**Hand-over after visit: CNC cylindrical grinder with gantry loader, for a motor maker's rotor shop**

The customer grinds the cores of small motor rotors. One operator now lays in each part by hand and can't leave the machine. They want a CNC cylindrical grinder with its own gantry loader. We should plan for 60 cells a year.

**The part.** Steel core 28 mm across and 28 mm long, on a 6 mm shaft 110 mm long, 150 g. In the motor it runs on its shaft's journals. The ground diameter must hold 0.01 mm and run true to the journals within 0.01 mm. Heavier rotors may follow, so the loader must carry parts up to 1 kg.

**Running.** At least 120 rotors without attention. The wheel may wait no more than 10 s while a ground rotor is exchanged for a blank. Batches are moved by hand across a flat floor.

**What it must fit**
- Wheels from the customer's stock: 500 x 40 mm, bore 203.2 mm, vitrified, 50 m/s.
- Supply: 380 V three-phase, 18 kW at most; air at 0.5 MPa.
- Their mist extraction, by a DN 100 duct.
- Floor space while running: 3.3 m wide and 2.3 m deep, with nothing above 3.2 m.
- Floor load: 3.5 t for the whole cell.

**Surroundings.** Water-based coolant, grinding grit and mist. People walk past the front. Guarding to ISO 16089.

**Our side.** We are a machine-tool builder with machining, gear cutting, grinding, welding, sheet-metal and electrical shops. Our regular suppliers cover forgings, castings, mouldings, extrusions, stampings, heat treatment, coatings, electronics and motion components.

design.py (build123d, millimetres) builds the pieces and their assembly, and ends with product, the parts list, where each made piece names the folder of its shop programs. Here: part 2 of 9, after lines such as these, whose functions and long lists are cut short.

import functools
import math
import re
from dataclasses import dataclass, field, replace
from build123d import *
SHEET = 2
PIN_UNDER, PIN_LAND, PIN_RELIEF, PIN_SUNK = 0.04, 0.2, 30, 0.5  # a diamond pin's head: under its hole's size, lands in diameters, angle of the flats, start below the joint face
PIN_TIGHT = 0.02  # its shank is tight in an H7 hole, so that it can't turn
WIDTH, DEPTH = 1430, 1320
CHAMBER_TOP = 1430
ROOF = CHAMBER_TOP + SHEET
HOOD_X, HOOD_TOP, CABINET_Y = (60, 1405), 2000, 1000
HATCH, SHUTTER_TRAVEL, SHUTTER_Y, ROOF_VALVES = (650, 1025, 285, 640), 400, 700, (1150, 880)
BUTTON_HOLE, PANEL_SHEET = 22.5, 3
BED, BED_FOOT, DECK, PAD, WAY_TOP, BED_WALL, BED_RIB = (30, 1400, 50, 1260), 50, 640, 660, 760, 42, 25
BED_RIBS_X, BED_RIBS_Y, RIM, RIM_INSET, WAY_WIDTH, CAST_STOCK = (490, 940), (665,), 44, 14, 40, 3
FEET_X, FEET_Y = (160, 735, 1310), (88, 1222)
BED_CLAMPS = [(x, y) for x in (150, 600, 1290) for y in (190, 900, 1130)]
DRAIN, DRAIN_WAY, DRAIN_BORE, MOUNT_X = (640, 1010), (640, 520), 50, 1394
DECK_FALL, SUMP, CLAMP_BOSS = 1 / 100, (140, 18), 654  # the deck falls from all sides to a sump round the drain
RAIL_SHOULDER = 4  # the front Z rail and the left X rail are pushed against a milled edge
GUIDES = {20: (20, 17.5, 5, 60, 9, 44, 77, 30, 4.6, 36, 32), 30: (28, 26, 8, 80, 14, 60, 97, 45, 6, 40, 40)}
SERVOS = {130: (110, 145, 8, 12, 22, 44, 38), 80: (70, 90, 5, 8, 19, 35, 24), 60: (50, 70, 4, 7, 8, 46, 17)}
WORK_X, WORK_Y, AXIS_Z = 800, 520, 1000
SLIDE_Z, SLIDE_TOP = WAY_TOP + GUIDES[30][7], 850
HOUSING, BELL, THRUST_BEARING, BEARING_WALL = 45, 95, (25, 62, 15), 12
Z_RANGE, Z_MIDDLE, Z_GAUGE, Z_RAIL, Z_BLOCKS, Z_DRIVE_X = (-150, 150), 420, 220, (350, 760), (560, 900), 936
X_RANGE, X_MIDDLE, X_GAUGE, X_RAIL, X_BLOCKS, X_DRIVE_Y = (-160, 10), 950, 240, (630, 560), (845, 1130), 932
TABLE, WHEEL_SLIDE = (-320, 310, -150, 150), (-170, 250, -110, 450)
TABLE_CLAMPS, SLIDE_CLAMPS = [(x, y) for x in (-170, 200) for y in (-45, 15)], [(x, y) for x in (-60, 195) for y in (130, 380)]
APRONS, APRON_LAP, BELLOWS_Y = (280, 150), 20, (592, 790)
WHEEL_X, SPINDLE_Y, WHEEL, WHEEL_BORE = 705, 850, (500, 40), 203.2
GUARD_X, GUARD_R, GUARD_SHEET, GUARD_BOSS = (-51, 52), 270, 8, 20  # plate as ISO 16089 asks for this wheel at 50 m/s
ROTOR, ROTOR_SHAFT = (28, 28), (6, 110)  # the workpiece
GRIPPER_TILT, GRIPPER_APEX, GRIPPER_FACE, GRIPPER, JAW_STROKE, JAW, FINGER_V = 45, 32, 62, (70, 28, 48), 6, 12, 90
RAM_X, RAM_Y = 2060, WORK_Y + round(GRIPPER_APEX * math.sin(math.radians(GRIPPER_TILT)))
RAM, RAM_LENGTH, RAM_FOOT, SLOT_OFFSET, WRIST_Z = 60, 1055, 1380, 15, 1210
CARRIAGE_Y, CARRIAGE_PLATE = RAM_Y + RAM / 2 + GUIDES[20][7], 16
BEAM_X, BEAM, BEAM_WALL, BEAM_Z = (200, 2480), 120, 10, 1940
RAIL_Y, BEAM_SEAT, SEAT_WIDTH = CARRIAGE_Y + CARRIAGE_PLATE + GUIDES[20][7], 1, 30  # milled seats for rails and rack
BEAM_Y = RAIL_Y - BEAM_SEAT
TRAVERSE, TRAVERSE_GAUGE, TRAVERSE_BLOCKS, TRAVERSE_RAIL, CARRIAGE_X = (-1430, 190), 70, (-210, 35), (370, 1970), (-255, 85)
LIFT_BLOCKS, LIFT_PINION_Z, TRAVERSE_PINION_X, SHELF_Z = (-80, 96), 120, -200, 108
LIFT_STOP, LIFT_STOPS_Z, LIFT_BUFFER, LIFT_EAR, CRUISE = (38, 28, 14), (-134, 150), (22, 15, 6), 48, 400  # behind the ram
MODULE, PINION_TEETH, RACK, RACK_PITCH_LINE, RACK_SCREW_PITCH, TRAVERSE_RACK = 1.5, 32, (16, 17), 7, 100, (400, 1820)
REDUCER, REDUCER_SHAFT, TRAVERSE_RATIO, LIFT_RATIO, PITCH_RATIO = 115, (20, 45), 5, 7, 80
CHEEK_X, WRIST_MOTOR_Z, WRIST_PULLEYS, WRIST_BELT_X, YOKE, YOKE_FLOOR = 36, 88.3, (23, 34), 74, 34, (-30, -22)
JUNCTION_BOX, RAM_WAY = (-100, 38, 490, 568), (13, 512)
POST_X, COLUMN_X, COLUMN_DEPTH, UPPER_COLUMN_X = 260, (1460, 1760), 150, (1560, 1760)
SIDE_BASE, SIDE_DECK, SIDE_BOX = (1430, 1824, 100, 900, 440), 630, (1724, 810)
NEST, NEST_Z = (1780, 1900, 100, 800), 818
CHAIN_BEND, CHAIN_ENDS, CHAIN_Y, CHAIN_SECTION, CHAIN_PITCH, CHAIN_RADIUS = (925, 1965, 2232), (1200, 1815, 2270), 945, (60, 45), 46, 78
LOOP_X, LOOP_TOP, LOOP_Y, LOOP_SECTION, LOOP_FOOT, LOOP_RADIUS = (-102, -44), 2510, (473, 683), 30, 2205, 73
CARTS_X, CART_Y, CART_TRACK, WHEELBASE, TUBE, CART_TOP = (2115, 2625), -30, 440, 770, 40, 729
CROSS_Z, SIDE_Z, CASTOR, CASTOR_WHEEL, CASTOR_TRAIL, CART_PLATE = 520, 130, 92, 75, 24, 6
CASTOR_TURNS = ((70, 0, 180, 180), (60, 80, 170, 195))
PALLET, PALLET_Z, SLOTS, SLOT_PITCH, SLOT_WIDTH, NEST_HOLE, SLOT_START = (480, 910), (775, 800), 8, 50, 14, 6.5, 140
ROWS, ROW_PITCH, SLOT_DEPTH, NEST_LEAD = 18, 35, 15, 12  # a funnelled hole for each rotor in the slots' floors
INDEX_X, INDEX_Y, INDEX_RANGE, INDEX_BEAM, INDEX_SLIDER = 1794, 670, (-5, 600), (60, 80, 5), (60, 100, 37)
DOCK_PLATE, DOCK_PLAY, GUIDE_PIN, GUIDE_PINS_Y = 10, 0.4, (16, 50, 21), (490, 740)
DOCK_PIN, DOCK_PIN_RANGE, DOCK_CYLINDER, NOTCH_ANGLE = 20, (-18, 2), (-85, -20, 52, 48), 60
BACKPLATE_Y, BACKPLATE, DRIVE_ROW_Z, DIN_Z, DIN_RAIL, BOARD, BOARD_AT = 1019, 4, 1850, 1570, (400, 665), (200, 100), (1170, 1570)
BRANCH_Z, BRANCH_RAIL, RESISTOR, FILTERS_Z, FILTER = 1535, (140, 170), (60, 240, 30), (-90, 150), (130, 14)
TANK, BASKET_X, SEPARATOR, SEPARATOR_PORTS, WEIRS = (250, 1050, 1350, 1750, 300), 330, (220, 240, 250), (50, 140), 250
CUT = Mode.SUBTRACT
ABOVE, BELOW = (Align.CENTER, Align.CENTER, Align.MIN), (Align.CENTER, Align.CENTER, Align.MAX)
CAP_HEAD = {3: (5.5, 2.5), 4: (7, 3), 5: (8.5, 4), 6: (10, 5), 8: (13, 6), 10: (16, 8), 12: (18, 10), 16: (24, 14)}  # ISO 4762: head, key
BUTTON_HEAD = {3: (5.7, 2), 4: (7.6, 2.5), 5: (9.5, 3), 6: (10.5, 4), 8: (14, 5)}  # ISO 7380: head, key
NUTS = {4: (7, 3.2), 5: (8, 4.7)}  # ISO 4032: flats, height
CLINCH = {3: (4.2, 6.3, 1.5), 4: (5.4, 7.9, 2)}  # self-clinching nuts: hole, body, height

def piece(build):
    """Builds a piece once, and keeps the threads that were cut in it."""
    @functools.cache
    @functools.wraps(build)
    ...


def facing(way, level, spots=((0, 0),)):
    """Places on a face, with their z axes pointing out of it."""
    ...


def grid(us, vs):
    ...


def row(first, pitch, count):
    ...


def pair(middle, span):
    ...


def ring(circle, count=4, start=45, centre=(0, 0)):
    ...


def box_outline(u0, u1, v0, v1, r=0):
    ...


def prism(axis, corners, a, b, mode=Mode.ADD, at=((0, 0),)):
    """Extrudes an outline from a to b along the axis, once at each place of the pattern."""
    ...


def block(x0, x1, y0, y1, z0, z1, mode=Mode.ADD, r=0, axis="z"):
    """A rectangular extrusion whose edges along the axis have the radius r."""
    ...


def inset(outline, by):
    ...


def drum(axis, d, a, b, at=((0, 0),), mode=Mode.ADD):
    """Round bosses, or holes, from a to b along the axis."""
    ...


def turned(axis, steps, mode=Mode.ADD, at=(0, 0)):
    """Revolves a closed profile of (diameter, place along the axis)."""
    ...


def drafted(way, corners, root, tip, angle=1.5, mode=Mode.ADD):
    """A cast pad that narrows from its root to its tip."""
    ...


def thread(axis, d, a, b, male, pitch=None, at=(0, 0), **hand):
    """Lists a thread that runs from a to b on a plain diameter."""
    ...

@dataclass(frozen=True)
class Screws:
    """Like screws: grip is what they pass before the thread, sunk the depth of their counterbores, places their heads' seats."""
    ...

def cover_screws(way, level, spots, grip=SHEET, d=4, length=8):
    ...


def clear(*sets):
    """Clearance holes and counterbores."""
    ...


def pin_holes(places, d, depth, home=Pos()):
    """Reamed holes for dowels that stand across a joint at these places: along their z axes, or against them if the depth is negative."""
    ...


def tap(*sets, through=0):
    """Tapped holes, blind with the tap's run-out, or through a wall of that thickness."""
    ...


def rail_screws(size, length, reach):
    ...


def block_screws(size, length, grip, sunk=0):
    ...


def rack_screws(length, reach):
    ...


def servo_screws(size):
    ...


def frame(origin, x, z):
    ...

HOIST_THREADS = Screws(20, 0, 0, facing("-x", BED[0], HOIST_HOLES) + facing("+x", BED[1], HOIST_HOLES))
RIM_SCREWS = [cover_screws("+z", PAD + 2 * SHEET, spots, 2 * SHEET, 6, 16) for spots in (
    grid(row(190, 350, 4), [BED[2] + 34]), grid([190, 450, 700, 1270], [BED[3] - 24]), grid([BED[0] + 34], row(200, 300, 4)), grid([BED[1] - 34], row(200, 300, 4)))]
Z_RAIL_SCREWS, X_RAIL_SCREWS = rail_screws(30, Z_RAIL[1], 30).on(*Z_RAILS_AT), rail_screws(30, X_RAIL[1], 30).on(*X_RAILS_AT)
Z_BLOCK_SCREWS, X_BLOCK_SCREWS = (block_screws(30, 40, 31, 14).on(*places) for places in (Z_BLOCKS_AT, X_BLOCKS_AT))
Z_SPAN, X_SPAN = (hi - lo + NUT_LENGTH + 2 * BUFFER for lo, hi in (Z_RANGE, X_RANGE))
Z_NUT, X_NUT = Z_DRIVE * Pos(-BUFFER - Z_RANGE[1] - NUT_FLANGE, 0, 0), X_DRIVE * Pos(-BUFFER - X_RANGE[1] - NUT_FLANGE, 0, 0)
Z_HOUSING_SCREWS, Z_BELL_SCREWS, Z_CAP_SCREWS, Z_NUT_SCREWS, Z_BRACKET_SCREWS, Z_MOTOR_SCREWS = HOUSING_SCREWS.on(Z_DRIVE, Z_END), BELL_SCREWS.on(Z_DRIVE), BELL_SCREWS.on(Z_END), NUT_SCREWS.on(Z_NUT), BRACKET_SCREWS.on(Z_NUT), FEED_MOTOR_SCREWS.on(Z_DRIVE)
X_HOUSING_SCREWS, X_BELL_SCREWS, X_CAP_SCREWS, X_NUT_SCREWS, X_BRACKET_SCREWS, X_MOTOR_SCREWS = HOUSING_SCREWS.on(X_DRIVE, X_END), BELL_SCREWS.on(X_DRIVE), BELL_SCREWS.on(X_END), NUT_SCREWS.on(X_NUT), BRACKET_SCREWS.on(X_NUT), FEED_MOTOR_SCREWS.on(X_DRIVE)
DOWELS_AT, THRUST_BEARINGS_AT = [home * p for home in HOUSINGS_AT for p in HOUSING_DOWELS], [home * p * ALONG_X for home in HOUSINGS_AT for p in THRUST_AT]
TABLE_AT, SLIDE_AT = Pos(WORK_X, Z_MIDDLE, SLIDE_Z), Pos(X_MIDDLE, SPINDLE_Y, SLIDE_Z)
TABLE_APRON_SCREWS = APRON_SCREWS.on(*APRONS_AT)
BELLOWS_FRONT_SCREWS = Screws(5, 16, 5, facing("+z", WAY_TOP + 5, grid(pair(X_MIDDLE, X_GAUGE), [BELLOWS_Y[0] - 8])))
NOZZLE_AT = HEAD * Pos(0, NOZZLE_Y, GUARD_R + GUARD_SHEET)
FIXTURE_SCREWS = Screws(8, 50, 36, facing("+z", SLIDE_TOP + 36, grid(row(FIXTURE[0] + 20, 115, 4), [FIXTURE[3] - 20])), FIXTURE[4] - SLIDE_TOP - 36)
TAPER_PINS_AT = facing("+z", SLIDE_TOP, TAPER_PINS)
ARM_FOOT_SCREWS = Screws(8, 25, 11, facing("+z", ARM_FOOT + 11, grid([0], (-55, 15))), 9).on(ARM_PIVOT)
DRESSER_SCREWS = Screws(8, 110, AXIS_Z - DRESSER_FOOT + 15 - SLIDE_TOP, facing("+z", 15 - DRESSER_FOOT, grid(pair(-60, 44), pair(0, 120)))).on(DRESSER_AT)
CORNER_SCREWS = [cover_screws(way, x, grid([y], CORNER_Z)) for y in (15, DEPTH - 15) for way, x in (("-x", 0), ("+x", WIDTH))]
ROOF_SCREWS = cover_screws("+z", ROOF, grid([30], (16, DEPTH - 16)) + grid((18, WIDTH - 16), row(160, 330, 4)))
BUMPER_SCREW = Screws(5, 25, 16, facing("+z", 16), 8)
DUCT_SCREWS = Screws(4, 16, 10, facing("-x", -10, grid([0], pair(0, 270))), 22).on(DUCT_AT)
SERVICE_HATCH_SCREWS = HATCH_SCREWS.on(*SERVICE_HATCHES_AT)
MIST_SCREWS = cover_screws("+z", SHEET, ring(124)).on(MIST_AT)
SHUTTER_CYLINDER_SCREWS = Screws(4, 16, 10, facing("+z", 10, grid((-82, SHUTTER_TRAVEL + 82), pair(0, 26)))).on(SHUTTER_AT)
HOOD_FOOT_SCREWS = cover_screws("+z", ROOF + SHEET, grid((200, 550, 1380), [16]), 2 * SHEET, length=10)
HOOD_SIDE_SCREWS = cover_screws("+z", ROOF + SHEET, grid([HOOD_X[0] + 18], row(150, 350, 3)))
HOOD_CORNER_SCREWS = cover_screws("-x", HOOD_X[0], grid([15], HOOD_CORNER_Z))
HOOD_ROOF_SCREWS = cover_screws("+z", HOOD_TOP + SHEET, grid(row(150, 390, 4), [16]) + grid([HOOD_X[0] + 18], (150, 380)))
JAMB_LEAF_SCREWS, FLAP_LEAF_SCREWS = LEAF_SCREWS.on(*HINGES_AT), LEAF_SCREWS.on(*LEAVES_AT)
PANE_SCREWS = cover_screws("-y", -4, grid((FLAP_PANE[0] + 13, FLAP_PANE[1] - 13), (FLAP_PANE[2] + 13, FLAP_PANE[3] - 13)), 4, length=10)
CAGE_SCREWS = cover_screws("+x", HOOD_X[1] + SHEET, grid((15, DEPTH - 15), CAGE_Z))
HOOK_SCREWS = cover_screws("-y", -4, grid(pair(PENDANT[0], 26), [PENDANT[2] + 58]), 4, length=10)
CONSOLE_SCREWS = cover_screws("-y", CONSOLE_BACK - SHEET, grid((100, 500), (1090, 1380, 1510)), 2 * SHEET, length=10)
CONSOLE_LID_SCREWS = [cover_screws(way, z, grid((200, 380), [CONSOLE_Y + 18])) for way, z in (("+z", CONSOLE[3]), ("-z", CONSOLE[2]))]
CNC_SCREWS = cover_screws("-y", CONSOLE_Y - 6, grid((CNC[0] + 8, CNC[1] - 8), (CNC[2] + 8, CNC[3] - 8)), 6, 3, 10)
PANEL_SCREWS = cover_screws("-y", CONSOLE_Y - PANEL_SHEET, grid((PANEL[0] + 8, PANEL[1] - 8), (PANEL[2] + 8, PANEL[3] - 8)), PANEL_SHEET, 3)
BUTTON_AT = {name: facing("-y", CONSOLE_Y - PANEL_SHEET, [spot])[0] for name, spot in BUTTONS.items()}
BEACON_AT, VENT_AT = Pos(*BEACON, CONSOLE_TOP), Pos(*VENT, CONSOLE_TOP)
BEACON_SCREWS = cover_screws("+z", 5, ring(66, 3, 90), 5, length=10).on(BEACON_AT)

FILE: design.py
PILLARS = grid(row(110, 622.5, 3), (1485, 1950))
BACKPLATE_SCREWS = Screws(6, 12, BACKPLATE, facing("+y", BACKPLATE_Y, PILLARS))
BOARD_HOLES = grid(row(5 - BOARD[0] / 2, BOARD[0] / 2 - 5, 3), pair(0, BOARD[1] - 10))
BOARD_TERMINALS_X = [-84, *row(-62, 24, 6)]
BOARD_PLACE = frame((BOARD_AT[0], BACKPLATE_Y + 10, BOARD_AT[1]), "-x", "+y")
STANDOFFS_AT = [BOARD_PLACE * Pos(*spot, -14) for spot in BOARD_HOLES]
BOARD_SCREWS = Screws(3, 8, 1.6, facing("+z", 1.6, BOARD_HOLES)).on(BOARD_PLACE)
CABINET_SCREWS = cover_screws("+z", ROOF + SHEET, grid(row(130, 400, 4), [DEPTH - 60]))
COVER_GAP = 6
CABINET_COVER = (HOOD_X[1] - HOOD_X[0] - COVER_GAP) / 2
CABINET_COVERS_AT = [Pos(x, DEPTH, (ROOF + HOOD_TOP) / 2) for x in pair(sum(HOOD_X) / 2, CABINET_COVER + COVER_GAP)]
COVER_SCREWS = cover_screws("+y", SHEET, grid(row(-280, 280, 3), pair(0, HOOD_TOP - ROOF - 30)))
CABINET_COVER_SCREWS = COVER_SCREWS.on(*CABINET_COVERS_AT)
STRIP_AT = Pos(sum(HOOD_X) / 2, DEPTH + SHEET, (ROOF + HOOD_TOP) / 2)
STRIP_SCREWS = cover_screws("+y", SHEET, grid([0], pair(0, HOOD_TOP - ROOF - 30)), 2 * SHEET, length=10).on(STRIP_AT)
FILTER_SCREWS = cover_screws("+y", 4, grid(pair(0, 105), pair(0, 105)), 4, length=12)
INLETS_AT, OUTLETS_AT = ([cover * Pos(0, SHEET, z) for cover in CABINET_COVERS_AT] for z in FILTERS_Z)
CABINET_FAN_SCREWS, OUTLET_SCREWS = [replace(FILTER_SCREWS, grip=4 + SHEET).on(place) for place in INLETS_AT], [FILTER_SCREWS.on(place) for place in OUTLETS_AT]
BACK_HATCH, ENTRY = (630, 1150, 1755, 1915), (1320, 1880)
ENTRY_SCREWS = Screws(4, 16, 10, facing("-y", CABINET_Y - 10, grid([ENTRY[0]], pair(ENTRY[1], 90))))
BACK_HATCH_SCREWS = cover_screws("-y", CABINET_Y - SHEET, grid(row(BACK_HATCH[0] + 12, 248, 3), (BACK_HATCH[2] + 10, BACK_HATCH[3] - 10)))
FLOOR_WAYS, ISOLATOR_AT, INLET = grid(row(560, 120, 4), [1150]), facing("-x", HOOD_X[0], [(1260, 1700)])[0], (1260, 1520)
INLET_AT = facing("-x", HOOD_X[0], [INLET])[0]
# Each cable has a tight hole of its own in the seals between cabinet and chamber or hood: (way, place in it, diameter)
FLOOR_CABLES = {"dresser": (0, (-12, 0), 10), "lamp": (0, (0, 16), 5), "bed earth": (1, (-12, 0), 5), "work drive": (1, (10, -10), 7), "gauge": (1, (10, 12), 6),
                "X": (2, (12, 12), 12), "Z": (2, (12, -12), 12), "probe": (2, (-10, -14), 4), "valves": (2, (-14, 10), 5),
                "spindle": (3, (0, 0), 18), "door lock": (3, (18, -12), 5), "pump": (3, (8, 17), 9), "tank earth": (3, (20, 9), 5), "wheel speed": (3, (-4, -19), 5)}
HOOD_CABLES = {"stop buttons": ((0, 0), 12), "bus": ((-14, 8), 6), "console": ((0, -16), 6), "catch": ((12, -15), 4)}
RING_NUTS_AT = [place * Pos(0, 0, -PANEL_SHEET) for place in BUTTON_AT.values()] + [place * Pos(0, 0, -SHEET) for place in (VENT_AT, ISOLATOR_AT)] + [NOZZLE_AT * Pos(0, 0, -GUARD_SHEET)]

# Loader frame
BEAM_MIDDLE, BEAM_FOOT, BEAM_TOP = BEAM_Y + BEAM / 2, BEAM_Z - BEAM / 2, BEAM_Z + BEAM / 2
BEAM_AT, POST_AT = Pos(BEAM_X[0], BEAM_Y, BEAM_Z), Pos(POST_X, BEAM_MIDDLE, PAD)
COLUMN_AT, UPPER_COLUMN_AT = Pos(sum(COLUMN_X) / 2, BEAM_Y + COLUMN_DEPTH / 2, SIDE_DECK), Pos(sum(UPPER_COLUMN_X) / 2, BEAM_Y + COLUMN_DEPTH / 2, CHAMBER_TOP)
END_PLATE = 20
POST_SCREWS = Screws(12, 35, END_PLATE, facing("+z", END_PLATE, grid(pair(0, 160), pair(0, 160)))).on(POST_AT)
COLUMN_SCREWS = Screws(12, 35, END_PLATE, facing("+z", END_PLATE, grid(row(-120, 120, 3), pair(0, 190)))).on(COLUMN_AT)
UPPER_COLUMN_SCREWS = Screws(12, 35, END_PLATE, facing("+z", END_PLATE, grid(pair(0, 150), pair(0, 190)))).on(UPPER_COLUMN_AT)
BEAM_POST_SCREWS, BEAM_COLUMN_SCREWS = (Screws(12, 25, BEAM_WALL, facing("+z", BEAM_FOOT + BEAM_WALL, grid(pair(x, span), pair(BEAM_MIDDLE + 8, 44)))) for x, span in ((POST_X, 60), (sum(UPPER_COLUMN_X) / 2, 130)))
MOUNTS = grid(row(220, 190, 4), (478, 582))
MOUNT_SCREWS = Screws(16, 70, SIDE_BASE[0] + 12 - MOUNT_X, facing("+x", SIDE_BASE[0] + 12, MOUNTS))
NEST_POSTS = grid([NEST[0] + 22], row(NEST[2] + 60, 190, 3))
NEST_SCREWS = Screws(6, 20, NEST_Z + 5 - SIDE_BOX[1], facing("+z", NEST_Z + 5, NEST_POSTS), 7)
SENSOR_AT = Pos(sum(NEST[:2]) / 2 - 5, NEST[3] - 25, NEST_Z + 12)
SENSOR_SCREWS = Screws(5, 45, 36, facing("+z", 36, grid(pair(0, 60), [0])), 9).on(SENSOR_AT)
PRESSURE_SWITCH_AT = UPPER_COLUMN_AT * Pos(0, -COLUMN_DEPTH / 2, 385)
PRESSURE_SWITCH_SCREWS = Screws(4, 10, 4, facing("-y", -4, grid(pair(0, 70), [10]))).on(PRESSURE_SWITCH_AT)
SILL_COVER = (SIDE_BOX[0] + 4, SIDE_BASE[1] - 30, SIDE_BASE[4] + 2, SIDE_BOX[1] - 10)
SILL_COVER_SCREWS = cover_screws("-y", SIDE_BASE[2] - SHEET, list(zip(inset(SILL_COVER, 12)[:2], inset(SILL_COVER, 14)[:1:-1])))
SERVICE_AT, SERVICE_PLATE = Pos(1627, BEAM_Y, 910), 8
SERVICE_SCREWS = cover_screws("-y", -SERVICE_PLATE, grid(pair(0, 195), [78]) + grid([-97.5], [8]), SERVICE_PLATE, 5, 16).on(SERVICE_AT)
LUBRICATOR_SCREWS = Screws(5, 12, 5, facing("-y", -SERVICE_PLATE - 5, grid((-70, 40), [60]))).on(SERVICE_AT)
REGULATOR_AT = SERVICE_AT * Pos(81, -SERVICE_PLATE, 38)
REGULATOR_SCREWS = Screws(4, 10, 4, facing("-y", -4, grid(pair(0, 36), [-8]))).on(REGULATOR_AT)
AIR_WAY, OIL_WAYS = (REGULATOR_AT.position.X, REGULATOR_AT.position.Z + 12), grid((830, 850), [1100])
AIR_INLET_AT = facing("+y", SIDE_BASE[3], [(1635, 530)])[0]
COLUMN_COVER, AIR_SWITCH = (1475, 1715, 665, 850), (1638, 780)
COLUMN_COVER_SCREWS = cover_screws("-y", BEAM_Y - SHEET, grid((COLUMN_COVER[0] + 16, COLUMN_COVER[1] - 16), (COLUMN_COVER[2] + 16, COLUMN_COVER[3] - 60)))
TRAVERSE_RAILS_AT = [frame((TRAVERSE_RAIL[0], RAIL_Y, z), "+x", "-y") for z in pair(BEAM_Z, TRAVERSE_GAUGE)]
TRAVERSE_RAIL_SCREWS = rail_screws(20, TRAVERSE_RAIL[1], 16).on(*TRAVERSE_RAILS_AT)
TRAVERSE_RACK_AT = Pos(TRAVERSE_RACK[0], RAIL_Y + 22, BEAM_TOP - BEAM_SEAT)
TRAVERSE_RACK_SCREWS = rack_screws(TRAVERSE_RACK[1], 20).on(TRAVERSE_RACK_AT)
END_STOP, END_STOP_Z = 25, 38
STOP_BLOCKS_AT = [frame((RAM_X + travel + edge + side * END_STOP, BEAM_Y, BEAM_Z), way, "-y") for travel, edge, side, way in zip(TRAVERSE, CARRIAGE_X, (-1, 1), ("-x", "+x"))]
END_STOP_SEAT = facing("-x", 0, [(0, END_STOP_Z)])[0]
STOP_BLOCK_SCREW = Screws(8, 30, 20, facing("+z", 20, grid((30, 54), [0])), 32)
STOP_BLOCK_SCREWS = [STOP_BLOCK_SCREW.on(place) for place in STOP_BLOCKS_AT]
TRAY_X, TRAY_FLOOR = (BEAM_X[0], CHAIN_ENDS[0] + 100), CHAIN_BEND[1]
TRAY_SCREWS = cover_screws("+y", BEAM_Y + BEAM + SHEET, grid(row(TRAY_X[0] + 150, 300, 4), [TRAY_FLOOR - 25]), d=5, length=12)
VALVES_AT, ROOF_VALVES_AT = Pos(2305, BEAM_Y + 60, BEAM_TOP), Pos(*ROOF_VALVES, ROOF)
VALVE_SCREW = Screws(5, 16, 8, facing("+z", 8, grid(pair(0, 116), [0])))
VALVE_SCREWS, ROOF_VALVE_SCREWS = VALVE_SCREW.on(VALVES_AT), replace(VALVE_SCREW, length=20, grip=8 + SHEET).on(ROOF_VALVES_AT)
TUBE_WAYS, VALVE_LEAD_WAY = grid(row(ROOF_VALVES[0] - 56, 16, 8), [ROOF_VALVES[1] - 70]), (ROOF_VALVES[0], ROOF_VALVES[1] + 80)
PURGE_WAY = (ROOF_VALVES[0] - 32, ROOF_VALVES[1] + 80)

# Carriage: its frame lies on the front of the plate, behind the ram, level with the beam's middle
CARRIAGE = Pos(RAM_X, CARRIAGE_Y, BEAM_Z)
PINION_R = MODULE * PINION_TEETH / 2
TRAVERSE_BLOCKS_AT = [CARRIAGE * frame((x, RAIL_Y - CARRIAGE_Y, z), "+x", "-y") for x, z in grid(TRAVERSE_BLOCKS, pair(0, TRAVERSE_GAUGE))]
LIFT_BLOCKS_AT = [CARRIAGE * frame((SLOT_OFFSET, -GUIDES[20][7], z), "+z", "+y") for z in LIFT_BLOCKS]
TRAVERSE_BLOCK_SCREWS, LIFT_BLOCK_SCREWS = (block_screws(20, 16, 10, 6).on(*places) for places in (TRAVERSE_BLOCKS_AT, LIFT_BLOCKS_AT))
TRAVERSE_GEAR = Pos(RAM_X + TRAVERSE_PINION_X, TRAVERSE_RACK_AT.position.Y + RACK_PITCH_LINE + PINION_R, BEAM_Z + SHELF_Z)
LIFT_GEAR = CARRIAGE * frame((-SLOT_OFFSET - RACK_PITCH_LINE - PINION_R, CARRIAGE_PLATE, LIFT_PINION_Z), "+x", "+y")
REDUCER_SCREWS = Screws(6, 20, 9, facing("-z", -9, ring(70)), 7)
TRAVERSE_REDUCER_SCREWS, LIFT_REDUCER_SCREWS = REDUCER_SCREWS.on(TRAVERSE_GEAR), REDUCER_SCREWS.on(LIFT_GEAR)
TRAVERSE_MOTOR, LIFT_MOTOR = TRAVERSE_GEAR * Pos(0, 0, REDUCER), LIFT_GEAR * Pos(0, 0, REDUCER)
TRAVERSE_MOTOR_SCREWS, LIFT_MOTOR_SCREWS = servo_screws(80).on(TRAVERSE_MOTOR), servo_screws(80).on(LIFT_MOTOR)
SHELF_SCREWS = Screws(6, 20, 8, facing("-y", 8, grid(row(TRAVERSE_PINION_X - 38, 38, 3), [SHELF_Z - 8])), 8).on(CARRIAGE)
DRIVER_AT, DRIVER_FOOT = Pos(CHAIN_ENDS[1], CHAIN_Y, BEAM_Z + SHELF_Z), TRAVERSE_GEAR.position.Y + 64 - CHAIN_Y
DRIVER_SCREWS = Screws(5, 12, 4, facing("+z", 4, grid((18, 58), [DRIVER_FOOT]))).on(DRIVER_AT)
CHAIN_FIXED_SCREWS = Screws(4, 10, 4, facing("+z", TRAY_FLOOR + 4, grid([CHAIN_ENDS[0] + 14], pair(CHAIN_Y, 30))))
CHAIN_MOVING_SCREWS = Screws(4, 8, 4, facing("+z", CHAIN_ENDS[2] - CHAIN_SECTION[1] + 4, grid([CHAIN_ENDS[1] + 18], pair(CHAIN_Y, 30))))
MAST_SCREWS = Screws(5, 12, 3, facing("+y", CARRIAGE_PLATE + 3, grid(pair(sum(LOOP_X) / 2 - 10, 44), [190]))).on(CARRIAGE)
SWITCH_AT = CARRIAGE * Pos(LIFT_EAR + 18, 0, 255)
SWITCH_SCREWS = Screws(6, 20, 10, facing("-y", -10, [(-7, 62), (7, 44), (7, -44), (-7, -62)])).on(SWITCH_AT)
LIFT_STOPS_AT = [CARRIAGE * frame((LIFT_STOP[0], -LIFT_STOP[1] / 2, z), "+x", way) for z, way in zip(LIFT_STOPS_Z, ("-z", "+z"))]
LIFT_STOP_HOLES = [(12, -26), (12, -52)]
LIFT_STOP_SCREWS = Screws(8, 40, LIFT_STOP[1], facing("-y", -LIFT_STOP[1], [(LIFT_STOP[0] + x, z + side * dz) for z, side in zip(LIFT_STOPS_Z, (-1, 1)) for x, dz in LIFT_STOP_HOLES])).on(CARRIAGE)

# Ram and wrist
RAM_AT, WRIST = Pos(RAM_X, RAM_Y, RAM_FOOT), Pos(RAM_X, RAM_Y, WRIST_Z)
LIFT = (BEAM_Z + LIFT_STOPS_Z[1] + LIFT_BUFFER[1] - RAM_FOOT - RAM_LENGTH, BEAM_Z + LIFT_STOPS_Z[0] - LIFT_BUFFER[1] - RAM_FOOT)
PORTS, SLOT_LIP = grid(pair(0, 2 * SLOT_OFFSET), pair(0, 2 * SLOT_OFFSET)), 2
LIFT_RACK = RAM_LENGTH - 200
LIFT_RAIL_AT, LIFT_RACK_AT = RAM_AT * frame((SLOT_OFFSET, RAM / 2, 0), "+z", "+y"), RAM_AT * frame((-SLOT_OFFSET, RAM / 2, RAM_LENGTH), "-z", "+y")
LIFT_RAIL_SCREWS, LIFT_RACK_SCREWS = rail_screws(20, RAM_LENGTH, 16).on(LIFT_RAIL_AT), rack_screws(LIFT_RACK, 18).on(LIFT_RACK_AT)
RAM_CAP_SCREWS = Screws(8, 25, 10, facing("+z", RAM_LENGTH + 10, PORTS), 0, "ISO7380").on(RAM_AT)
RAM_FOOT_SCREWS = Screws(8, 30, 12, facing("-z", -12, PORTS)).on(RAM_AT)
BOX_SCREWS = Screws(5, 10, 3, facing("-y", -RAM / 2 - 3, grid(pair(0, 2 * SLOT_OFFSET), [sum(JUNCTION_BOX[2:]) / 2]))).on(RAM_AT)
TUBE_BUSHES_AT = [RAM_AT * place for place in facing("-y", -RAM / 2 - 3, [(0, RAM_WAY[1])]) + facing("-z", -12)]
BOX_LID_SCREWS = Screws(4, 16, 6, facing("-y", -RAM / 2 - 66, grid((JUNCTION_BOX[0] + 9, JUNCTION_BOX[1] - 9), (JUNCTION_BOX[2] + 9, JUNCTION_BOX[3] - 9))), 4).on(RAM_AT)
LOOP_MOVING_SCREWS = Screws(4, 16, 4, facing("+z", RAM_FOOT + JUNCTION_BOX[3] + 4, grid(pair(RAM_X + sum(LOOP_X) / 2 + 6, 20), [LOOP_Y[0] - 6])))
LOOP_FIXED_SCREWS = Screws(4, 16, 8, facing("+y", LOOP_Y[1] + 3, grid(pair(RAM_X + sum(LOOP_X) / 2, 30), [LOOP_FOOT - 12])))
WRIST_TOP = RAM_FOOT - WRIST_Z
WRIST_LEFT_SCREWS, WRIST_RIGHT_SCREWS = (Screws(5, 16, 4.5, facing(way, side * (CHEEK_X + 4.5), grid(pair(0, 40), [WRIST_TOP - 6])), 5.5).on(WRIST) for way, side in (("-x", -1), ("+x", 1)))
WRIST_MOTOR = WRIST * frame((CHEEK_X, 0, WRIST_MOTOR_Z), "+y", "-x")
WRIST_MOTOR_SCREWS = servo_screws(60).on(WRIST_MOTOR)
WAVE_SCREWS = Screws(3, 25, 18, facing("+x", CHEEK_X + 28, ring(49, 6, 0))).on(WRIST)
BRAKE_AT, BRAKE_LEAD_WAY = WRIST * Pos(CHEEK_X + 10, 0, WRIST_MOTOR_Z), (-18, 136)
BRAKE_SCREWS = Screws(3, 12, 3, facing("+x", 3, grid([0], pair(0, 62)))).on(BRAKE_AT)
PILOT, SWIVEL_PILOT, YOKE_SEATS = 2, 24, (30, 31, 28)  # depth of the recesses that centre yoke and disc, and their bores
YOKE_SCREWS = Screws(3, 12, 8 - PILOT, facing("-x", YOKE - 8, ring(22))).on(WRIST)
YOKE_PIN_AT = [WRIST * place for place in facing("+x", YOKE - PILOT, ring(22, 1, 90))]
WRIST_COVER_SCREWS = [cover_screws(way, side * 32.7, [(CHEEK_X + 5, 24)], 2.7, 3, 8).on(WRIST) for way, side in (("-y", -1), ("+y", 1))]
SWIVEL_SCREWS = Screws(4, 10, 3.5, facing("-z", YOKE_FLOOR[1] - 3.5, grid(pair(0, 30), pair(0, 30))), 4.5).on(WRIST)
DISC_TOP, BRACKET_Z = YOKE_FLOOR[0] - 4, (-44, -101)
SWIVEL_FACE = DISC_TOP - PILOT
BRACKET_WAYS = grid(pair(0, 40), (-54, -64))  # the grippers' four tubes pass through the bracket
BRACKET_HUB_SCREWS = Screws(4, 35, 25, facing("-z", SWIVEL_FACE - 25, ring(15, 3, 90)), SWIVEL_FACE - 25 - BRACKET_Z[1]).on(WRIST)
HUB_PIN, DISC_PIN = ring(15, 1, 30)[0], (-25, 0)  # the pilot and the hub pin locate the disc; the hub pin and a diamond pin locate the bracket on it
HUB_PIN_AT, DISC_PIN_AT = (WRIST * place for place in facing("+z", BRACKET_Z[0], [HUB_PIN, DISC_PIN]))
GRIPPERS_AT = [WRIST * Rot(0, 0, turn) * Pos(0, 0, -GRIPPER_APEX) * Rot(0, 180 - GRIPPER_TILT, 0) * Pos(0, 0, GRIPPER_FACE) for turn in (180, 0)]
GRIPPER_SCREW = Screws(4, 50, 42, facing("+z", 42, [(-22, -9.5), (22, 9.5)]), GRIPPER[2] - 42)
GRIPPER_SCREWS = [GRIPPER_SCREW.on(place) for place in GRIPPERS_AT]
GRIPPER_PINS = facing("+z", 0, [(-22, 9.5), (22, -9.5)])
JAWS_AT = [place * Pos(0, 0, GRIPPER[2]) * Rot(0, 0, turn) for place in GRIPPERS_AT for turn in (0, 180)]
FINGERS_AT = [place * Pos(0, 0, JAW) for place in JAWS_AT]
FINGER_SCREW = Screws(4, 16, 9, facing("+z", 9, grid((34, 46), [0])), 5)
FINGER_SCREWS = [FINGER_SCREW.on(place) for place in FINGERS_AT]
FINGER_PINS, FINGER_HANDS = facing("+z", 0, grid((12, 40), [0])), (1, -1, -1, 1)
SMALL_PAIRS_AT = [home * place for home in GRIPPERS_AT for place in GRIPPER_PINS] + [home * place * Rot(180, 0, 0) for home in FINGERS_AT for place in FINGER_PINS]
SMALL_PINS_AT = YOKE_PIN_AT + SMALL_PAIRS_AT[::2]
GRIP_REACH = GRIPPER_FACE + GRIPPER[2] + JAW + FINGER_V
GRIP_DROP = GRIPPER_APEX + GRIP_REACH * math.cos(math.radians(GRIPPER_TILT))
ROW_Y = round(RAM_Y + GRIP_DROP)

# Carts: a cart's frame lies on the floor between its front legs
CARTS_AT = [Pos(x, CART_Y, 0) for x in CARTS_X]
LEGS = grid([0, WHEELBASE], pair(0, CART_TRACK))
LEGS_AT = [Pos(x, y, 0) for y, x in LEGS]
on_carts = lambda places: [cart * place for cart in CARTS_AT for place in places]
CROSS_TUBES_AT = [Pos(0, y, z) for y, z in grid((0, WHEELBASE), (CROSS_Z, CART_TOP - TUBE / 2))]
SIDE_TUBES_AT = [Pos(x, WHEELBASE / 2, z) * Rot(0, 0, 90) for x, z in grid(pair(0, CART_TRACK), (SIDE_Z, CART_TOP - TUBE / 2))]
CASTOR_SCREW = Screws(6, 12, CART_PLATE, facing("+z", CASTOR + CART_PLATE, grid(pair(0, 53), pair(0, 72))))
CASTOR_SCREWS = [CASTOR_SCREW.on(*[cart * leg for leg in LEGS_AT]) for cart in CARTS_AT]
FORKS_AT = [[cart * leg * Rot(0, 0, turn) for leg, turn in zip(LEGS_AT, turns)] for cart, turns in zip(CARTS_AT, CASTOR_TURNS)]
PALLET_SCREW = Screws(6, 20, 12, facing("+z", PALLET_Z[0] + 12, [(x, y) for y, x in LEGS]), PALLET_Z[1] - PALLET_Z[0] - 12)
PALLET_SCREWS = [PALLET_SCREW.on(cart) for cart in CARTS_AT]
SLOTS_X = row(-SLOT_PITCH * (SLOTS - 1) / 2, SLOT_PITCH, SLOTS)
ROTORS_AT = [frame((CARTS_X[0] + x, y, PALLET_Z[1] + ROTOR[1] / 2), "+z", "+y") for x, y in grid(SLOTS_X, [ROW_Y]) + [(SLOTS_X[-1], ROW_Y - 2 * ROW_PITCH)]]
TRACK_SCREW = Screws(5, 16, 6, facing("+z", PALLET_Z[1] + 6, grid([-CART_TRACK / 2], (250, 700))))
TRACK_SCREWS = TRACK_SCREW.on(CARTS_AT[1])
LATCH_BAR_AT = CARTS_AT[1] * Pos((CART_TRACK - TUBE) / 2, 50, CART_TOP - TUBE / 2)
LATCH_BAR_SCREW = Screws(5, 12, 2, facing("+x", 2, grid([0], pair(0, 16))), TUBE - 2)
LATCH_BAR_SCREWS = LATCH_BAR_SCREW.on(LATCH_BAR_AT)
GUIDE_PINS = facing("+z", PALLET_Z[0], grid([-CART_TRACK / 2], GUIDE_PINS_Y))

# Dock: its frame lies on the index beam, under the slider's middle
INDEX_AT = Pos(INDEX_X, INDEX_Y, SIDE_DECK + INDEX_BEAM[1])
INDEX_ENDS = (INDEX_RANGE[0] - INDEX_SLIDER[1] / 2, INDEX_RANGE[1] + INDEX_SLIDER[1] / 2)
INDEX_SCREWS = Screws(5, 20, 14, facing("+z", 14, grid([0], row(75, 135, 5))), 12).on(INDEX_AT)
DOCK_TOP = INDEX_SLIDER[2] + DOCK_PLATE
DOCK_SCREWS = Screws(6, 20, DOCK_PLATE, facing("+z", DOCK_TOP, grid(pair(0, 28), pair(0, 80)))).on(INDEX_AT)
DOCK_PIN_AT = Pos(CARTS_X[0] - PALLET[0] / 2, INDEX_Y, INDEX_AT.position.Z + DOCK_TOP + DOCK_CYLINDER[3] / 2)
DOCK_CYLINDER_SCREWS = Screws(4, 50, 42, facing("+z", 42 - DOCK_CYLINDER[3] / 2, grid((DOCK_CYLINDER[0] + 6, DOCK_CYLINDER[1] - 6), pair(0, 42))), DOCK_CYLINDER[3] - 42).on(DOCK_PIN_AT)

# Coolant tank
TANK_AT = Pos(sum(TANK[:2]) / 2, sum(TANK[2:4]) / 2, 0)
TANK_LID_SCREWS = cover_screws("+z", TANK[4] + SHEET, grid(row(-340, 340, 3), pair(0, TANK[3] - TANK[2] - 28))).on(TANK_AT)
PUMP_AT = TANK_AT * Pos(250, 0, TANK[4] + SHEET)
PUMP_SCREWS = Screws(5, 20, 10 + SHEET, facing("+z", 10, ring(160))).on(PUMP_AT)
SEPARATOR_AT = Pos(DRAIN[0] - SEPARATOR_PORTS[0], TANK_AT.position.Y, TANK[4] + SHEET)
SEPARATOR_SCREWS = Screws(4, 8, 3, facing("+z", 3, grid(pair(0, SEPARATOR[0] - 60), pair(0, SEPARATOR[1] + 24)))).on(SEPARATOR_AT)

# Earth lugs on backplate, cabinet, bed, carriage and tank
EARTHS_AT = [frame((960, BACKPLATE_Y, 1482), "-x", "+y"), frame((HOOD_X[1] - SHEET, 1150, 1490), "-y", "-x"), frame((500, 1213, PAD), "-x", "+z"),
             CARRIAGE * frame((20, CARRIAGE_PLATE, 290), "+x", "+y"), TANK_AT * frame((340, -110, TANK[4] + SHEET), "-y", "+z")]
EARTH_SCREWS = [cover_screws("+z", 1, [(0, 0)], 1, length=length).on(place) for place, length in zip(EARTHS_AT, (6, 6, 8, 8, 6))]

# Each panel with the screws that go into its clinch nuts
CLINCHED = {
    "Chamber front": [HOOD_FOOT_SCREWS, ROOF_SCREWS.only(0), CONSOLE_SCREWS.only(0, 1, 3, 4)],
    "Chamber rear": [ROOF_SCREWS.only(1), SERVICE_HATCH_SCREWS, MIST_SCREWS],
    "Chamber left": [*CORNER_SCREWS[::2], ROOF_SCREWS.only(2, 3, 4, 5), DUCT_SCREWS],
    "Chamber right": [*CORNER_SCREWS[1::2], ROOF_SCREWS.only(6, 7, 8, 9)],
    "Chamber roof": [HOOD_SIDE_SCREWS, CABINET_SCREWS, SHUTTER_CYLINDER_SCREWS],
    "Hood front": [HOOD_ROOF_SCREWS.only(0, 1, 2, 3), JAMB_LEAF_SCREWS, CAGE_SCREWS.only(0, 1, 2), CONSOLE_SCREWS.only(2, 5)],
    "Hood side": [HOOD_CORNER_SCREWS, HOOD_ROOF_SCREWS.only(4, 5)],
    "Upper door": [PANE_SCREWS, FLAP_LEAF_SCREWS],
    "Cage front": [HOOK_SCREWS],
    "Console box": [*CONSOLE_LID_SCREWS, BEACON_SCREWS],
    "Console lid": [CNC_SCREWS, PANEL_SCREWS],
    "Cabinet shell": [CABINET_COVER_SCREWS, STRIP_SCREWS, BACK_HATCH_SCREWS, ENTRY_SCREWS],
    "Cabinet cover-1": [OUTLET_SCREWS[0]],
    "Cabinet cover-2": [OUTLET_SCREWS[1]],
    "Cabinet right end": [CAGE_SCREWS.only(3, 4, 5), EARTH_SCREWS[1]],
    "Chain tray": [CHAIN_FIXED_SCREWS],
    "Tank trough": [TANK_LID_SCREWS],
    "Tank lid": [EARTH_SCREWS[4], SEPARATOR_SCREWS],
}
CLINCH_NUTS = {d: [(panel, place * Pos(0, 0, SHEET)) for panel, sets in CLINCHED.items() for s in sets if s.d == d for place in s.nuts()] for d in CLINCH}

# ---------------------------------------------------------------- standard parts and bought units

@piece
def make_screw(standard, d, length):
    tip = min(0.6, 0.12 * d)
    shank = [(0, -length), (d - 2 * tip, -length), (d, tip - length), (d, 0)]
    with BuildPart() as screw:
        if standard == "ISO4026":
            high, key, deep = 0, d / 2, 0.39 * length
            turned("z", shank + [(0, 0)])
        elif standard == "ISO7380":
            (head, key), high, deep = BUTTON_HEAD[d], 0.55 * d, 0.3 * d
            turned("z", shank + [(head, 0), (head, 0.15 * high), (0.9 * head, 0.4 * high), (0.68 * head, 0.78 * high), (1.25 * key, high), (0, high)])
        else:
            (head, key), high, deep = CAP_HEAD[d], d, 0.55 * d
            turned("z", shank + [(head, 0), (head, 0.9 * d), (head - 0.2 * d, d), (0, d)])
        prism("z", ring(key / math.cos(math.pi / 6), 6, 0), high - deep, high, CUT)
    return screw.part


@piece
def make_nut(d):
    flats, high = NUTS[d]
    corners = flats / math.cos(math.pi / 6)
    with BuildPart() as nut:
        prism("z", ring(corners, 6, 0), 0, high)
        turned("z", [(d, 0), (flats, 0), (corners + 0.1, 0.1 * d), (corners + 0.1, high - 0.1 * d), (flats, high), (d, high)], Mode.INTERSECT)
    return nut.part


@piece
def make_clinch_nut(d):
    hole, body, high = CLINCH[d]
    return turned_piece("z", [(d, -0.9), (hole, -0.9), (hole, 0), (body, 0), (body, high), (d, high)])


@piece
def make_clinch_stud():
    return turned_piece("z", [(0, 0), (4, 0), (4, 11.5), (3.1, 12), (0, 12)])


@piece
def make_grommet(hole, wall):
    bore, lip = hole - 4, hole + 4
    return turned_piece("z", [(bore, -1.5), (lip, -1.5), (lip, 0), (hole, 0), (hole, wall), (lip, wall), (lip, wall + 1.5), (bore, wall + 1.5)])

@piece
def make_cable_seal(wall, *holes):
    """A closed grommet for a 60 mm hole, with a hole for each cable."""
    with BuildPart() as seal:
        turned("z", [(0, -1.5), (64, -1.5), (64, 0), (60, 0), (60, wall), (64, wall), (64, wall + 1.5), (0, wall + 1.5)])
        for place, d in holes:
            drum("z", d, -1.5, wall + 1.5, [place], CUT)
    return seal.part


def floor_seal(k):
    return Pos(*FLOOR_WAYS[k], CHAMBER_TOP) * make_cable_seal(2 * SHEET, *[(place, d) for way, place, d in FLOOR_CABLES.values() if way == k])


@piece
def make_dowel(d, length):
    """ISO 2338."""
    with BuildPart() as pin:
        turned("z", [(0, 0), (0.8 * d, 0), (d, 0.1 * d), (d, length - 0.1 * d), (0.8 * d, length), (0, length)])
    return pin.part


@piece
def make_diamond_pin(d, length):
    """It is pressed in by half its length; the head, toward +z, bears on two lands at +y and -y, and gives way along x."""
    shank, head, land, neck = d + PIN_TIGHT, d - PIN_UNDER, PIN_LAND * d, length / 2 - PIN_SUNK
    tip = math.sqrt(head ** 2 - land ** 2) / 2 + land / 2 / math.tan(math.radians(PIN_RELIEF))
    waist = tip * math.tan(math.radians(PIN_RELIEF))
    with BuildPart() as pin:
        turned("z", [(0, neck), (head, neck), (head, length - 0.1 * d), (0.8 * d, length), (0, length)])
        prism("z", [(waist, 0), (0, tip), (-waist, 0), (0, -tip)], neck, length, Mode.INTERSECT)
        turned("z", [(0, 0), (0.8 * d, 0), (shank, 0.1 * d), (shank, neck), (0, neck)])
    return pin.part


@piece
def make_bearing_ring(bore, outside, width, split, outer):
    """The inner ring, or the outer ring with its balls and seals."""
    with BuildPart() as ring_:
        if outer:
            turned("z", [(split + 0.1, 0), (outside - 0.6, 0), (outside, 0.3), (outside, width - 0.3), (outside - 0.6, width), (split + 0.1, width)])
        else:
            turned("z", box_outline(bore, split, 0, width))
    return ring_.part


@piece
def make_lock_nut(d, pitch, outside, length, relief=0, left=False):
    with BuildPart() as nut:
        turned("x", [(d, 0), (outside - 2, 0), (outside, 1), (outside, length - 1), (outside - 2, length), (d, length)])
        if relief:
            drum("x", d + 1, 0, relief, mode=CUT)
        drum("x", 5, length / 2, length, ring(outside), CUT)
        thread("x", d, length, relief, False, pitch, **{"left": True} if left else {})
    return nut.part


@piece
def make_thin_nut(d, pitch, flats, height):
    with BuildPart() as nut:
        prism("z", ring(flats / math.cos(math.pi / 6), 6, 0), -height, 0)
        drum("z", d, -height, 0, mode=CUT)
        thread("z", d, 0, -height, False, pitch)
    return nut.part


@piece
def make_rail(size, length):
    width, height = GUIDES[size][:2]
    side = [(width / 2, 0), (width / 2, 0.3 * height), (width / 2 - 2, 0.42 * height), (width / 2 - 2, 0.62 * height), (width / 2, 0.74 * height), (width / 2, height)]
    with BuildPart() as rail:
        prism("x", side + [(-y, z) for y, z in side[::-1]], 0, length)
        clear(rail_screws(size, length, 0))
    return rail.part


@piece
def make_guide_block(size):
    rail, height, d, _, _, width, length, top, gap = GUIDES[size][:9]
    side = [(rail / 2 + 0.05, 0), (rail / 2 + 0.05, 0.31 * height), (rail / 2 - 1.95, 0.43 * height), (rail / 2 - 1.95, 0.61 * height), (rail / 2 + 0.05, 0.73 * height), (rail / 2 + 0.05, height + 0.05)]
    with BuildPart() as guide:
        block(*pair(0, 0.68 * length), *pair(0, width), gap, top)
        block(*pair(0, length), *pair(0, width - 2), gap, top - 1, r=2, axis="x")  # end caps with their wipers
        prism("x", side + [(-y, z) for y, z in side[::-1]], -length, length, CUT)
        tap(block_screws(size, d + 1, 0))
    return guide.part


@piece
def make_bumper():
    with BuildPart() as bumper:
        block(-10, 10, -12, 12, 0, 24, r=2)
        clear(BUMPER_SCREW)
    return bumper.part


@piece
def make_servo_case(size, length):
    pilot, _, _, thick, shaft, _, relief = SERVOS[size]
    half, body = size / 2, length - size / 2 * (size > 60)
    with BuildPart() as case:
        block(-half, half, -half, half, 0, thick, r=size / 16)
        prism("z", [(sx * u, sy * v) for sx, sy, way in ((1, 1, 1), (-1, 1, -1), (-1, -1, 1), (1, -1, -1)) for u, v in ((half, half - relief), (half - relief, half))[::way]], thick, body)
        drum("z", pilot - 0.05, -3, 0)
        if size > 60:
            turned("z", [(0, body), (0.92 * size, body), (0.92 * size, length - 5), (0.92 * size - 10, length), (0, length)])  # encoder
            block(-half - 16, -half, -12, 12, body - 40, body - 5, r=3, axis="x")  # power plug
            block(0.4 * size, half + 12, -9, 9, body + 5, body + 25, r=3, axis="x")  # encoder plug
        drum("z", shaft + 0.1, -3, body - 4, mode=CUT)
        drum("z", half + 0.6, thick + 4.95, body - 9.95, mode=CUT)
        clear(servo_screws(size))
    return case.part


@piece
def make_servo_rotor(size, length):
    _, _, _, thick, shaft, reach, _ = SERVOS[size]
    body = length - size / 2 * (size > 60)
    with BuildPart() as rotor:
        turned("z", [(0, -reach), (shaft - 1, -reach), (shaft, 0.5 - reach), (shaft, body - 5), (0, body - 5)])
        drum("z", size / 2, thick + 5, body - 10)
    return rotor.part


@piece
def make_foot():
    with BuildPart() as foot:
        turned("z", [(0, 0), (100, 0), (100, 14), (86, 22), (20, 26), (20, BED_FOOT + 34), (0, BED_FOOT + 34)])
        prism("z", ring(34.6, 6, 0), 24, 38)
        prism("z", ring(34.6, 6, 0), BED_FOOT - 10, BED_FOOT)  # lock nut
        thread("z", 20, BED_FOOT + 34, BED_FOOT, True)
    return foot.part


@piece
def make_plug(hole):
    return turned_piece("z", [(0, -10), (hole - 1, -10), (hole + 1.2, -7), (hole + 1.2, 0), (hole + 5, 0), (hole + 4, 2), (0, 2)])


@piece
def make_drain_spigot():
    """An elbow that is glued into the sump from below, flush with its floor."""
    floor, under, level = -SUMP[1], -30, DRAIN_WAY[1] - DECK
    with BuildPart() as elbow:
        with BuildLine():
            FilletPolyline((0, 0, under - 12), (0, 0, level), (0, 100, level), radius=55)
        with BuildSketch(Plane.XY.offset(under - 12)):
            Circle(21)
            Circle(19, mode=CUT)
        sweep()
        turned("z", [(46, floor), (DRAIN_BORE - 0.2, floor), (DRAIN_BORE - 0.2, under), (62, under), (62, under - 3), (50, under - 3), (42, under - 12), (38, under - 12), (46, under - 3)])
    return elbow.part


# ---------------------------------------------------------------- bed and slides

def bed_cores(foot=BED_FOOT):
    xs, ys = ([lo + BED_WALL, *[e for rib in ribs for e in pair(rib, BED_RIB)], hi - BED_WALL] for lo, hi, ribs in ((*BED[:2], BED_RIBS_X), (*BED[2:], BED_RIBS_Y)))
    with BuildPart() as cores:
        for x0, x1 in zip(xs[::2], xs[1::2]):
            for y0, y1 in zip(ys[::2], ys[1::2]):
                block(x0, x1, y0, y1, foot, DECK - 30, r=15)
        fillet(cores.edges().group_by(Axis.Z)[-1], 6)
        prism("z", box_outline(-26, 26, -26, 26, 10), BED_FOOT, BED_FOOT + 55, CUT, grid(FEET_X, FEET_Y))
    return cores.part


RIM_EDGE = (BED[0] + RIM_INSET, BED[1] - RIM_INSET, BED[2] + RIM_INSET, BED[3] - RIM_INSET)
WAYS_ON_BED = [(Z_RAIL[0] - 10, sum(Z_RAIL) + 10, *pair(y, WAY_WIDTH + 6)) for y in pair(Z_MIDDLE, Z_GAUGE)] + [(*pair(x, WAY_WIDTH + 6), Z_MIDDLE + Z_GAUGE / 2 + 40, sum(X_RAIL) + 5) for x in pair(X_MIDDLE, X_GAUGE)]
SCREW_PADS = [(*pair(x, HOUSING + 16), *pair(Z_MIDDLE, 140)) for x in pair(Z_DRIVE_X - Z_SPAN / 2, Z_SPAN + HOUSING)] + [(*pair(X_MIDDLE, 140), *pair(y, HOUSING + 16)) for y in pair(X_DRIVE_Y - X_SPAN / 2, X_SPAN + HOUSING)]
POST_PAD = (*pair(POST_X, 210), *pair(BEAM_MIDDLE, 210))


MASTER_WAYS = (0, 2)
SHOULDERS = [(*WAYS_ON_BED[0][:2], Z_MIDDLE - Z_GAUGE / 2 + GUIDES[30][0] / 2, WAYS_ON_BED[0][3]), (X_MIDDLE - X_GAUGE / 2 + GUIDES[30][0] / 2, WAYS_ON_BED[2][1], X_RAIL[0], WAYS_ON_BED[2][3])]


def bed_pattern(stock):
    """The bed's outside, with stock on its pads."""
    with BuildPart(mode=Mode.PRIVATE) as slope:
        block(*inset(RIM_EDGE, RIM / 2), DECK - 5, PAD)
        with Locations((*DRAIN, DECK)):
            Cone(SUMP[0] / 2, SUMP[0] / 2 + (PAD - DECK) / DECK_FALL, PAD - DECK, rotation=(0, 0, 90), align=ABOVE, mode=CUT)
    with BuildPart() as bed:
        drafted("+z", box_outline(*BED, 30), BED_FOOT, DECK, 1)
        drafted("+z", box_outline(*RIM_EDGE, 16), DECK, PAD + stock)
        drafted("-z", box_outline(*inset(RIM_EDGE, RIM), 16), PAD + CAST_STOCK, DECK, mode=CUT)
        add(slope.part)
        for k, pad in enumerate(WAYS_ON_BED):
            drafted("+z", box_outline(*pad, 8), DECK, WAY_TOP + RAIL_SHOULDER * (k in MASTER_WAYS) + stock)
        for pad in [*SCREW_PADS, POST_PAD]:
            drafted("+z", box_outline(*pad, 8), DECK, PAD + stock)
        ledge = bed.faces().filter_by(Plane.XY).filter_by_position(Axis.Z, DECK - 1, DECK + 1).sort_by(SortBy.AREA)[-1]
        deck = bed.faces().filter_by(GeomType.CONE).sort_by(SortBy.AREA)[-1]
        fillet(deck.edges().filter_by(lambda edge: edge.position_at(0.5).Z > DECK + 0.01 and not edge.geom_type == GeomType.LINE) + ledge.inner_wires()[0].edges(), 3)
        turned("z", [(0, DECK + 1), (SUMP[0] + 2, DECK + 1), (SUMP[0] - 2 * SUMP[1], DECK - SUMP[1], 10), (0, DECK - SUMP[1])], CUT, DRAIN)
        for spot in BED_CLAMPS:
            turned("z", [(0, DECK - 1), (44, DECK - 1), (26, CLAMP_BOSS), (0, CLAMP_BOSS)], at=spot)
        prism("x", box_outline(-30, 30, 385, 610), MOUNT_X - 12, MOUNT_X, at=[(y, 0) for y, _ in MOUNTS[::2]])
    return bed.part


@piece
def make_bed():
    with BuildPart(mode=Mode.PRIVATE) as seats:
        for k in MASTER_WAYS:
            block(*WAYS_ON_BED[k], WAY_TOP, WAY_TOP + RAIL_SHOULDER)
        for shoulder in SHOULDERS:
            block(*shoulder, WAY_TOP, WAY_TOP + RAIL_SHOULDER, CUT)
    with BuildPart() as bed:
        add(bed_pattern(0))
        add(bed_cores(), mode=CUT)
        add(seats.part, mode=CUT)
        tap(*RIM_SCREWS, Z_RAIL_SCREWS, X_RAIL_SCREWS, Z_HOUSING_SCREWS, X_HOUSING_SCREWS, POST_SCREWS, BELLOWS_FRONT_SCREWS, EARTH_SCREWS[2])
        tap(MOUNT_SCREWS, through=MOUNT_X - BED[1] + BED_WALL)
        tap(HOIST_THREADS, through=BED_WALL)
        tap(Screws(20, 36, 0, facing("-z", BED_FOOT, grid(FEET_X, FEET_Y))))
        pin_holes(DOWELS_AT, 8, -13)
        drum("z", 9, DECK - 30, CLAMP_BOSS, BED_CLAMPS, CUT)
        drum("z", DRAIN_BORE, DECK - 30, DECK, [DRAIN], CUT)
        drum("y", DRAIN_BORE, BED[3] - BED_WALL - 1, BED[3], [DRAIN_WAY], CUT)
    return bed.part


def slide_casting(outline, pads, clamps, stock):
    """A slide with pads underneath, and recesses for the screws that hold it down on the mill."""
    top = SLIDE_TOP - SLIDE_Z
    with BuildPart() as slide:
        drafted("+z", box_outline(*outline, 10), 6, top + stock)
        for pad in pads:
            drafted("-z", box_outline(*pad, 6), 6, -stock, 3)
        underside = slide.faces().filter_by(Plane.XY).filter_by_position(Axis.Z, 5, 7)[0]
        fillet([edge for wire in underside.inner_wires() for edge in wire.edges()], 3)
        for x, y in clamps:
            turned("z", [(0, top - 8), (26, top - 8, 3), (26 + 0.2 * (8 + CAST_STOCK), top + CAST_STOCK), (0, top + CAST_STOCK)], CUT, (x, y))
    return slide.part


TABLE_PADS = [(Z_BLOCKS[0] - WORK_X - 45, Z_BLOCKS[1] - WORK_X + 45, *pair(y, 66)) for y in pair(0, Z_GAUGE)] + [(*pair(Z_NUT.position.X - WORK_X - 25, 60), -55, 55)]
SLIDE_PADS = [(*pair(x, 66), BELLOWS_Y[1] - SPINDLE_Y - 20, X_BLOCKS[1] - SPINDLE_Y + 45) for x in pair(0, X_GAUGE)] + [(-55, 55, *pair(X_NUT.position.Y - SPINDLE_Y - 25, 60))]


@piece
def make_table():
    with BuildPart() as table:
        add(slide_casting(TABLE, TABLE_PADS, TABLE_CLAMPS, 0))
        clear(*[s.seen_from(TABLE_AT) for s in (Z_BLOCK_SCREWS, Z_BRACKET_SCREWS)])
        tap(*[s.seen_from(TABLE_AT) for s in (FIXTURE_SCREWS, ARM_FOOT_SCREWS, DRESSER_SCREWS, TABLE_APRON_SCREWS)])
        pin_holes(TAPER_PINS_AT, 8, -13, TABLE_AT)
        drum("z", 9, 0, SLIDE_TOP - SLIDE_Z, TABLE_CLAMPS, CUT)
    return table.part
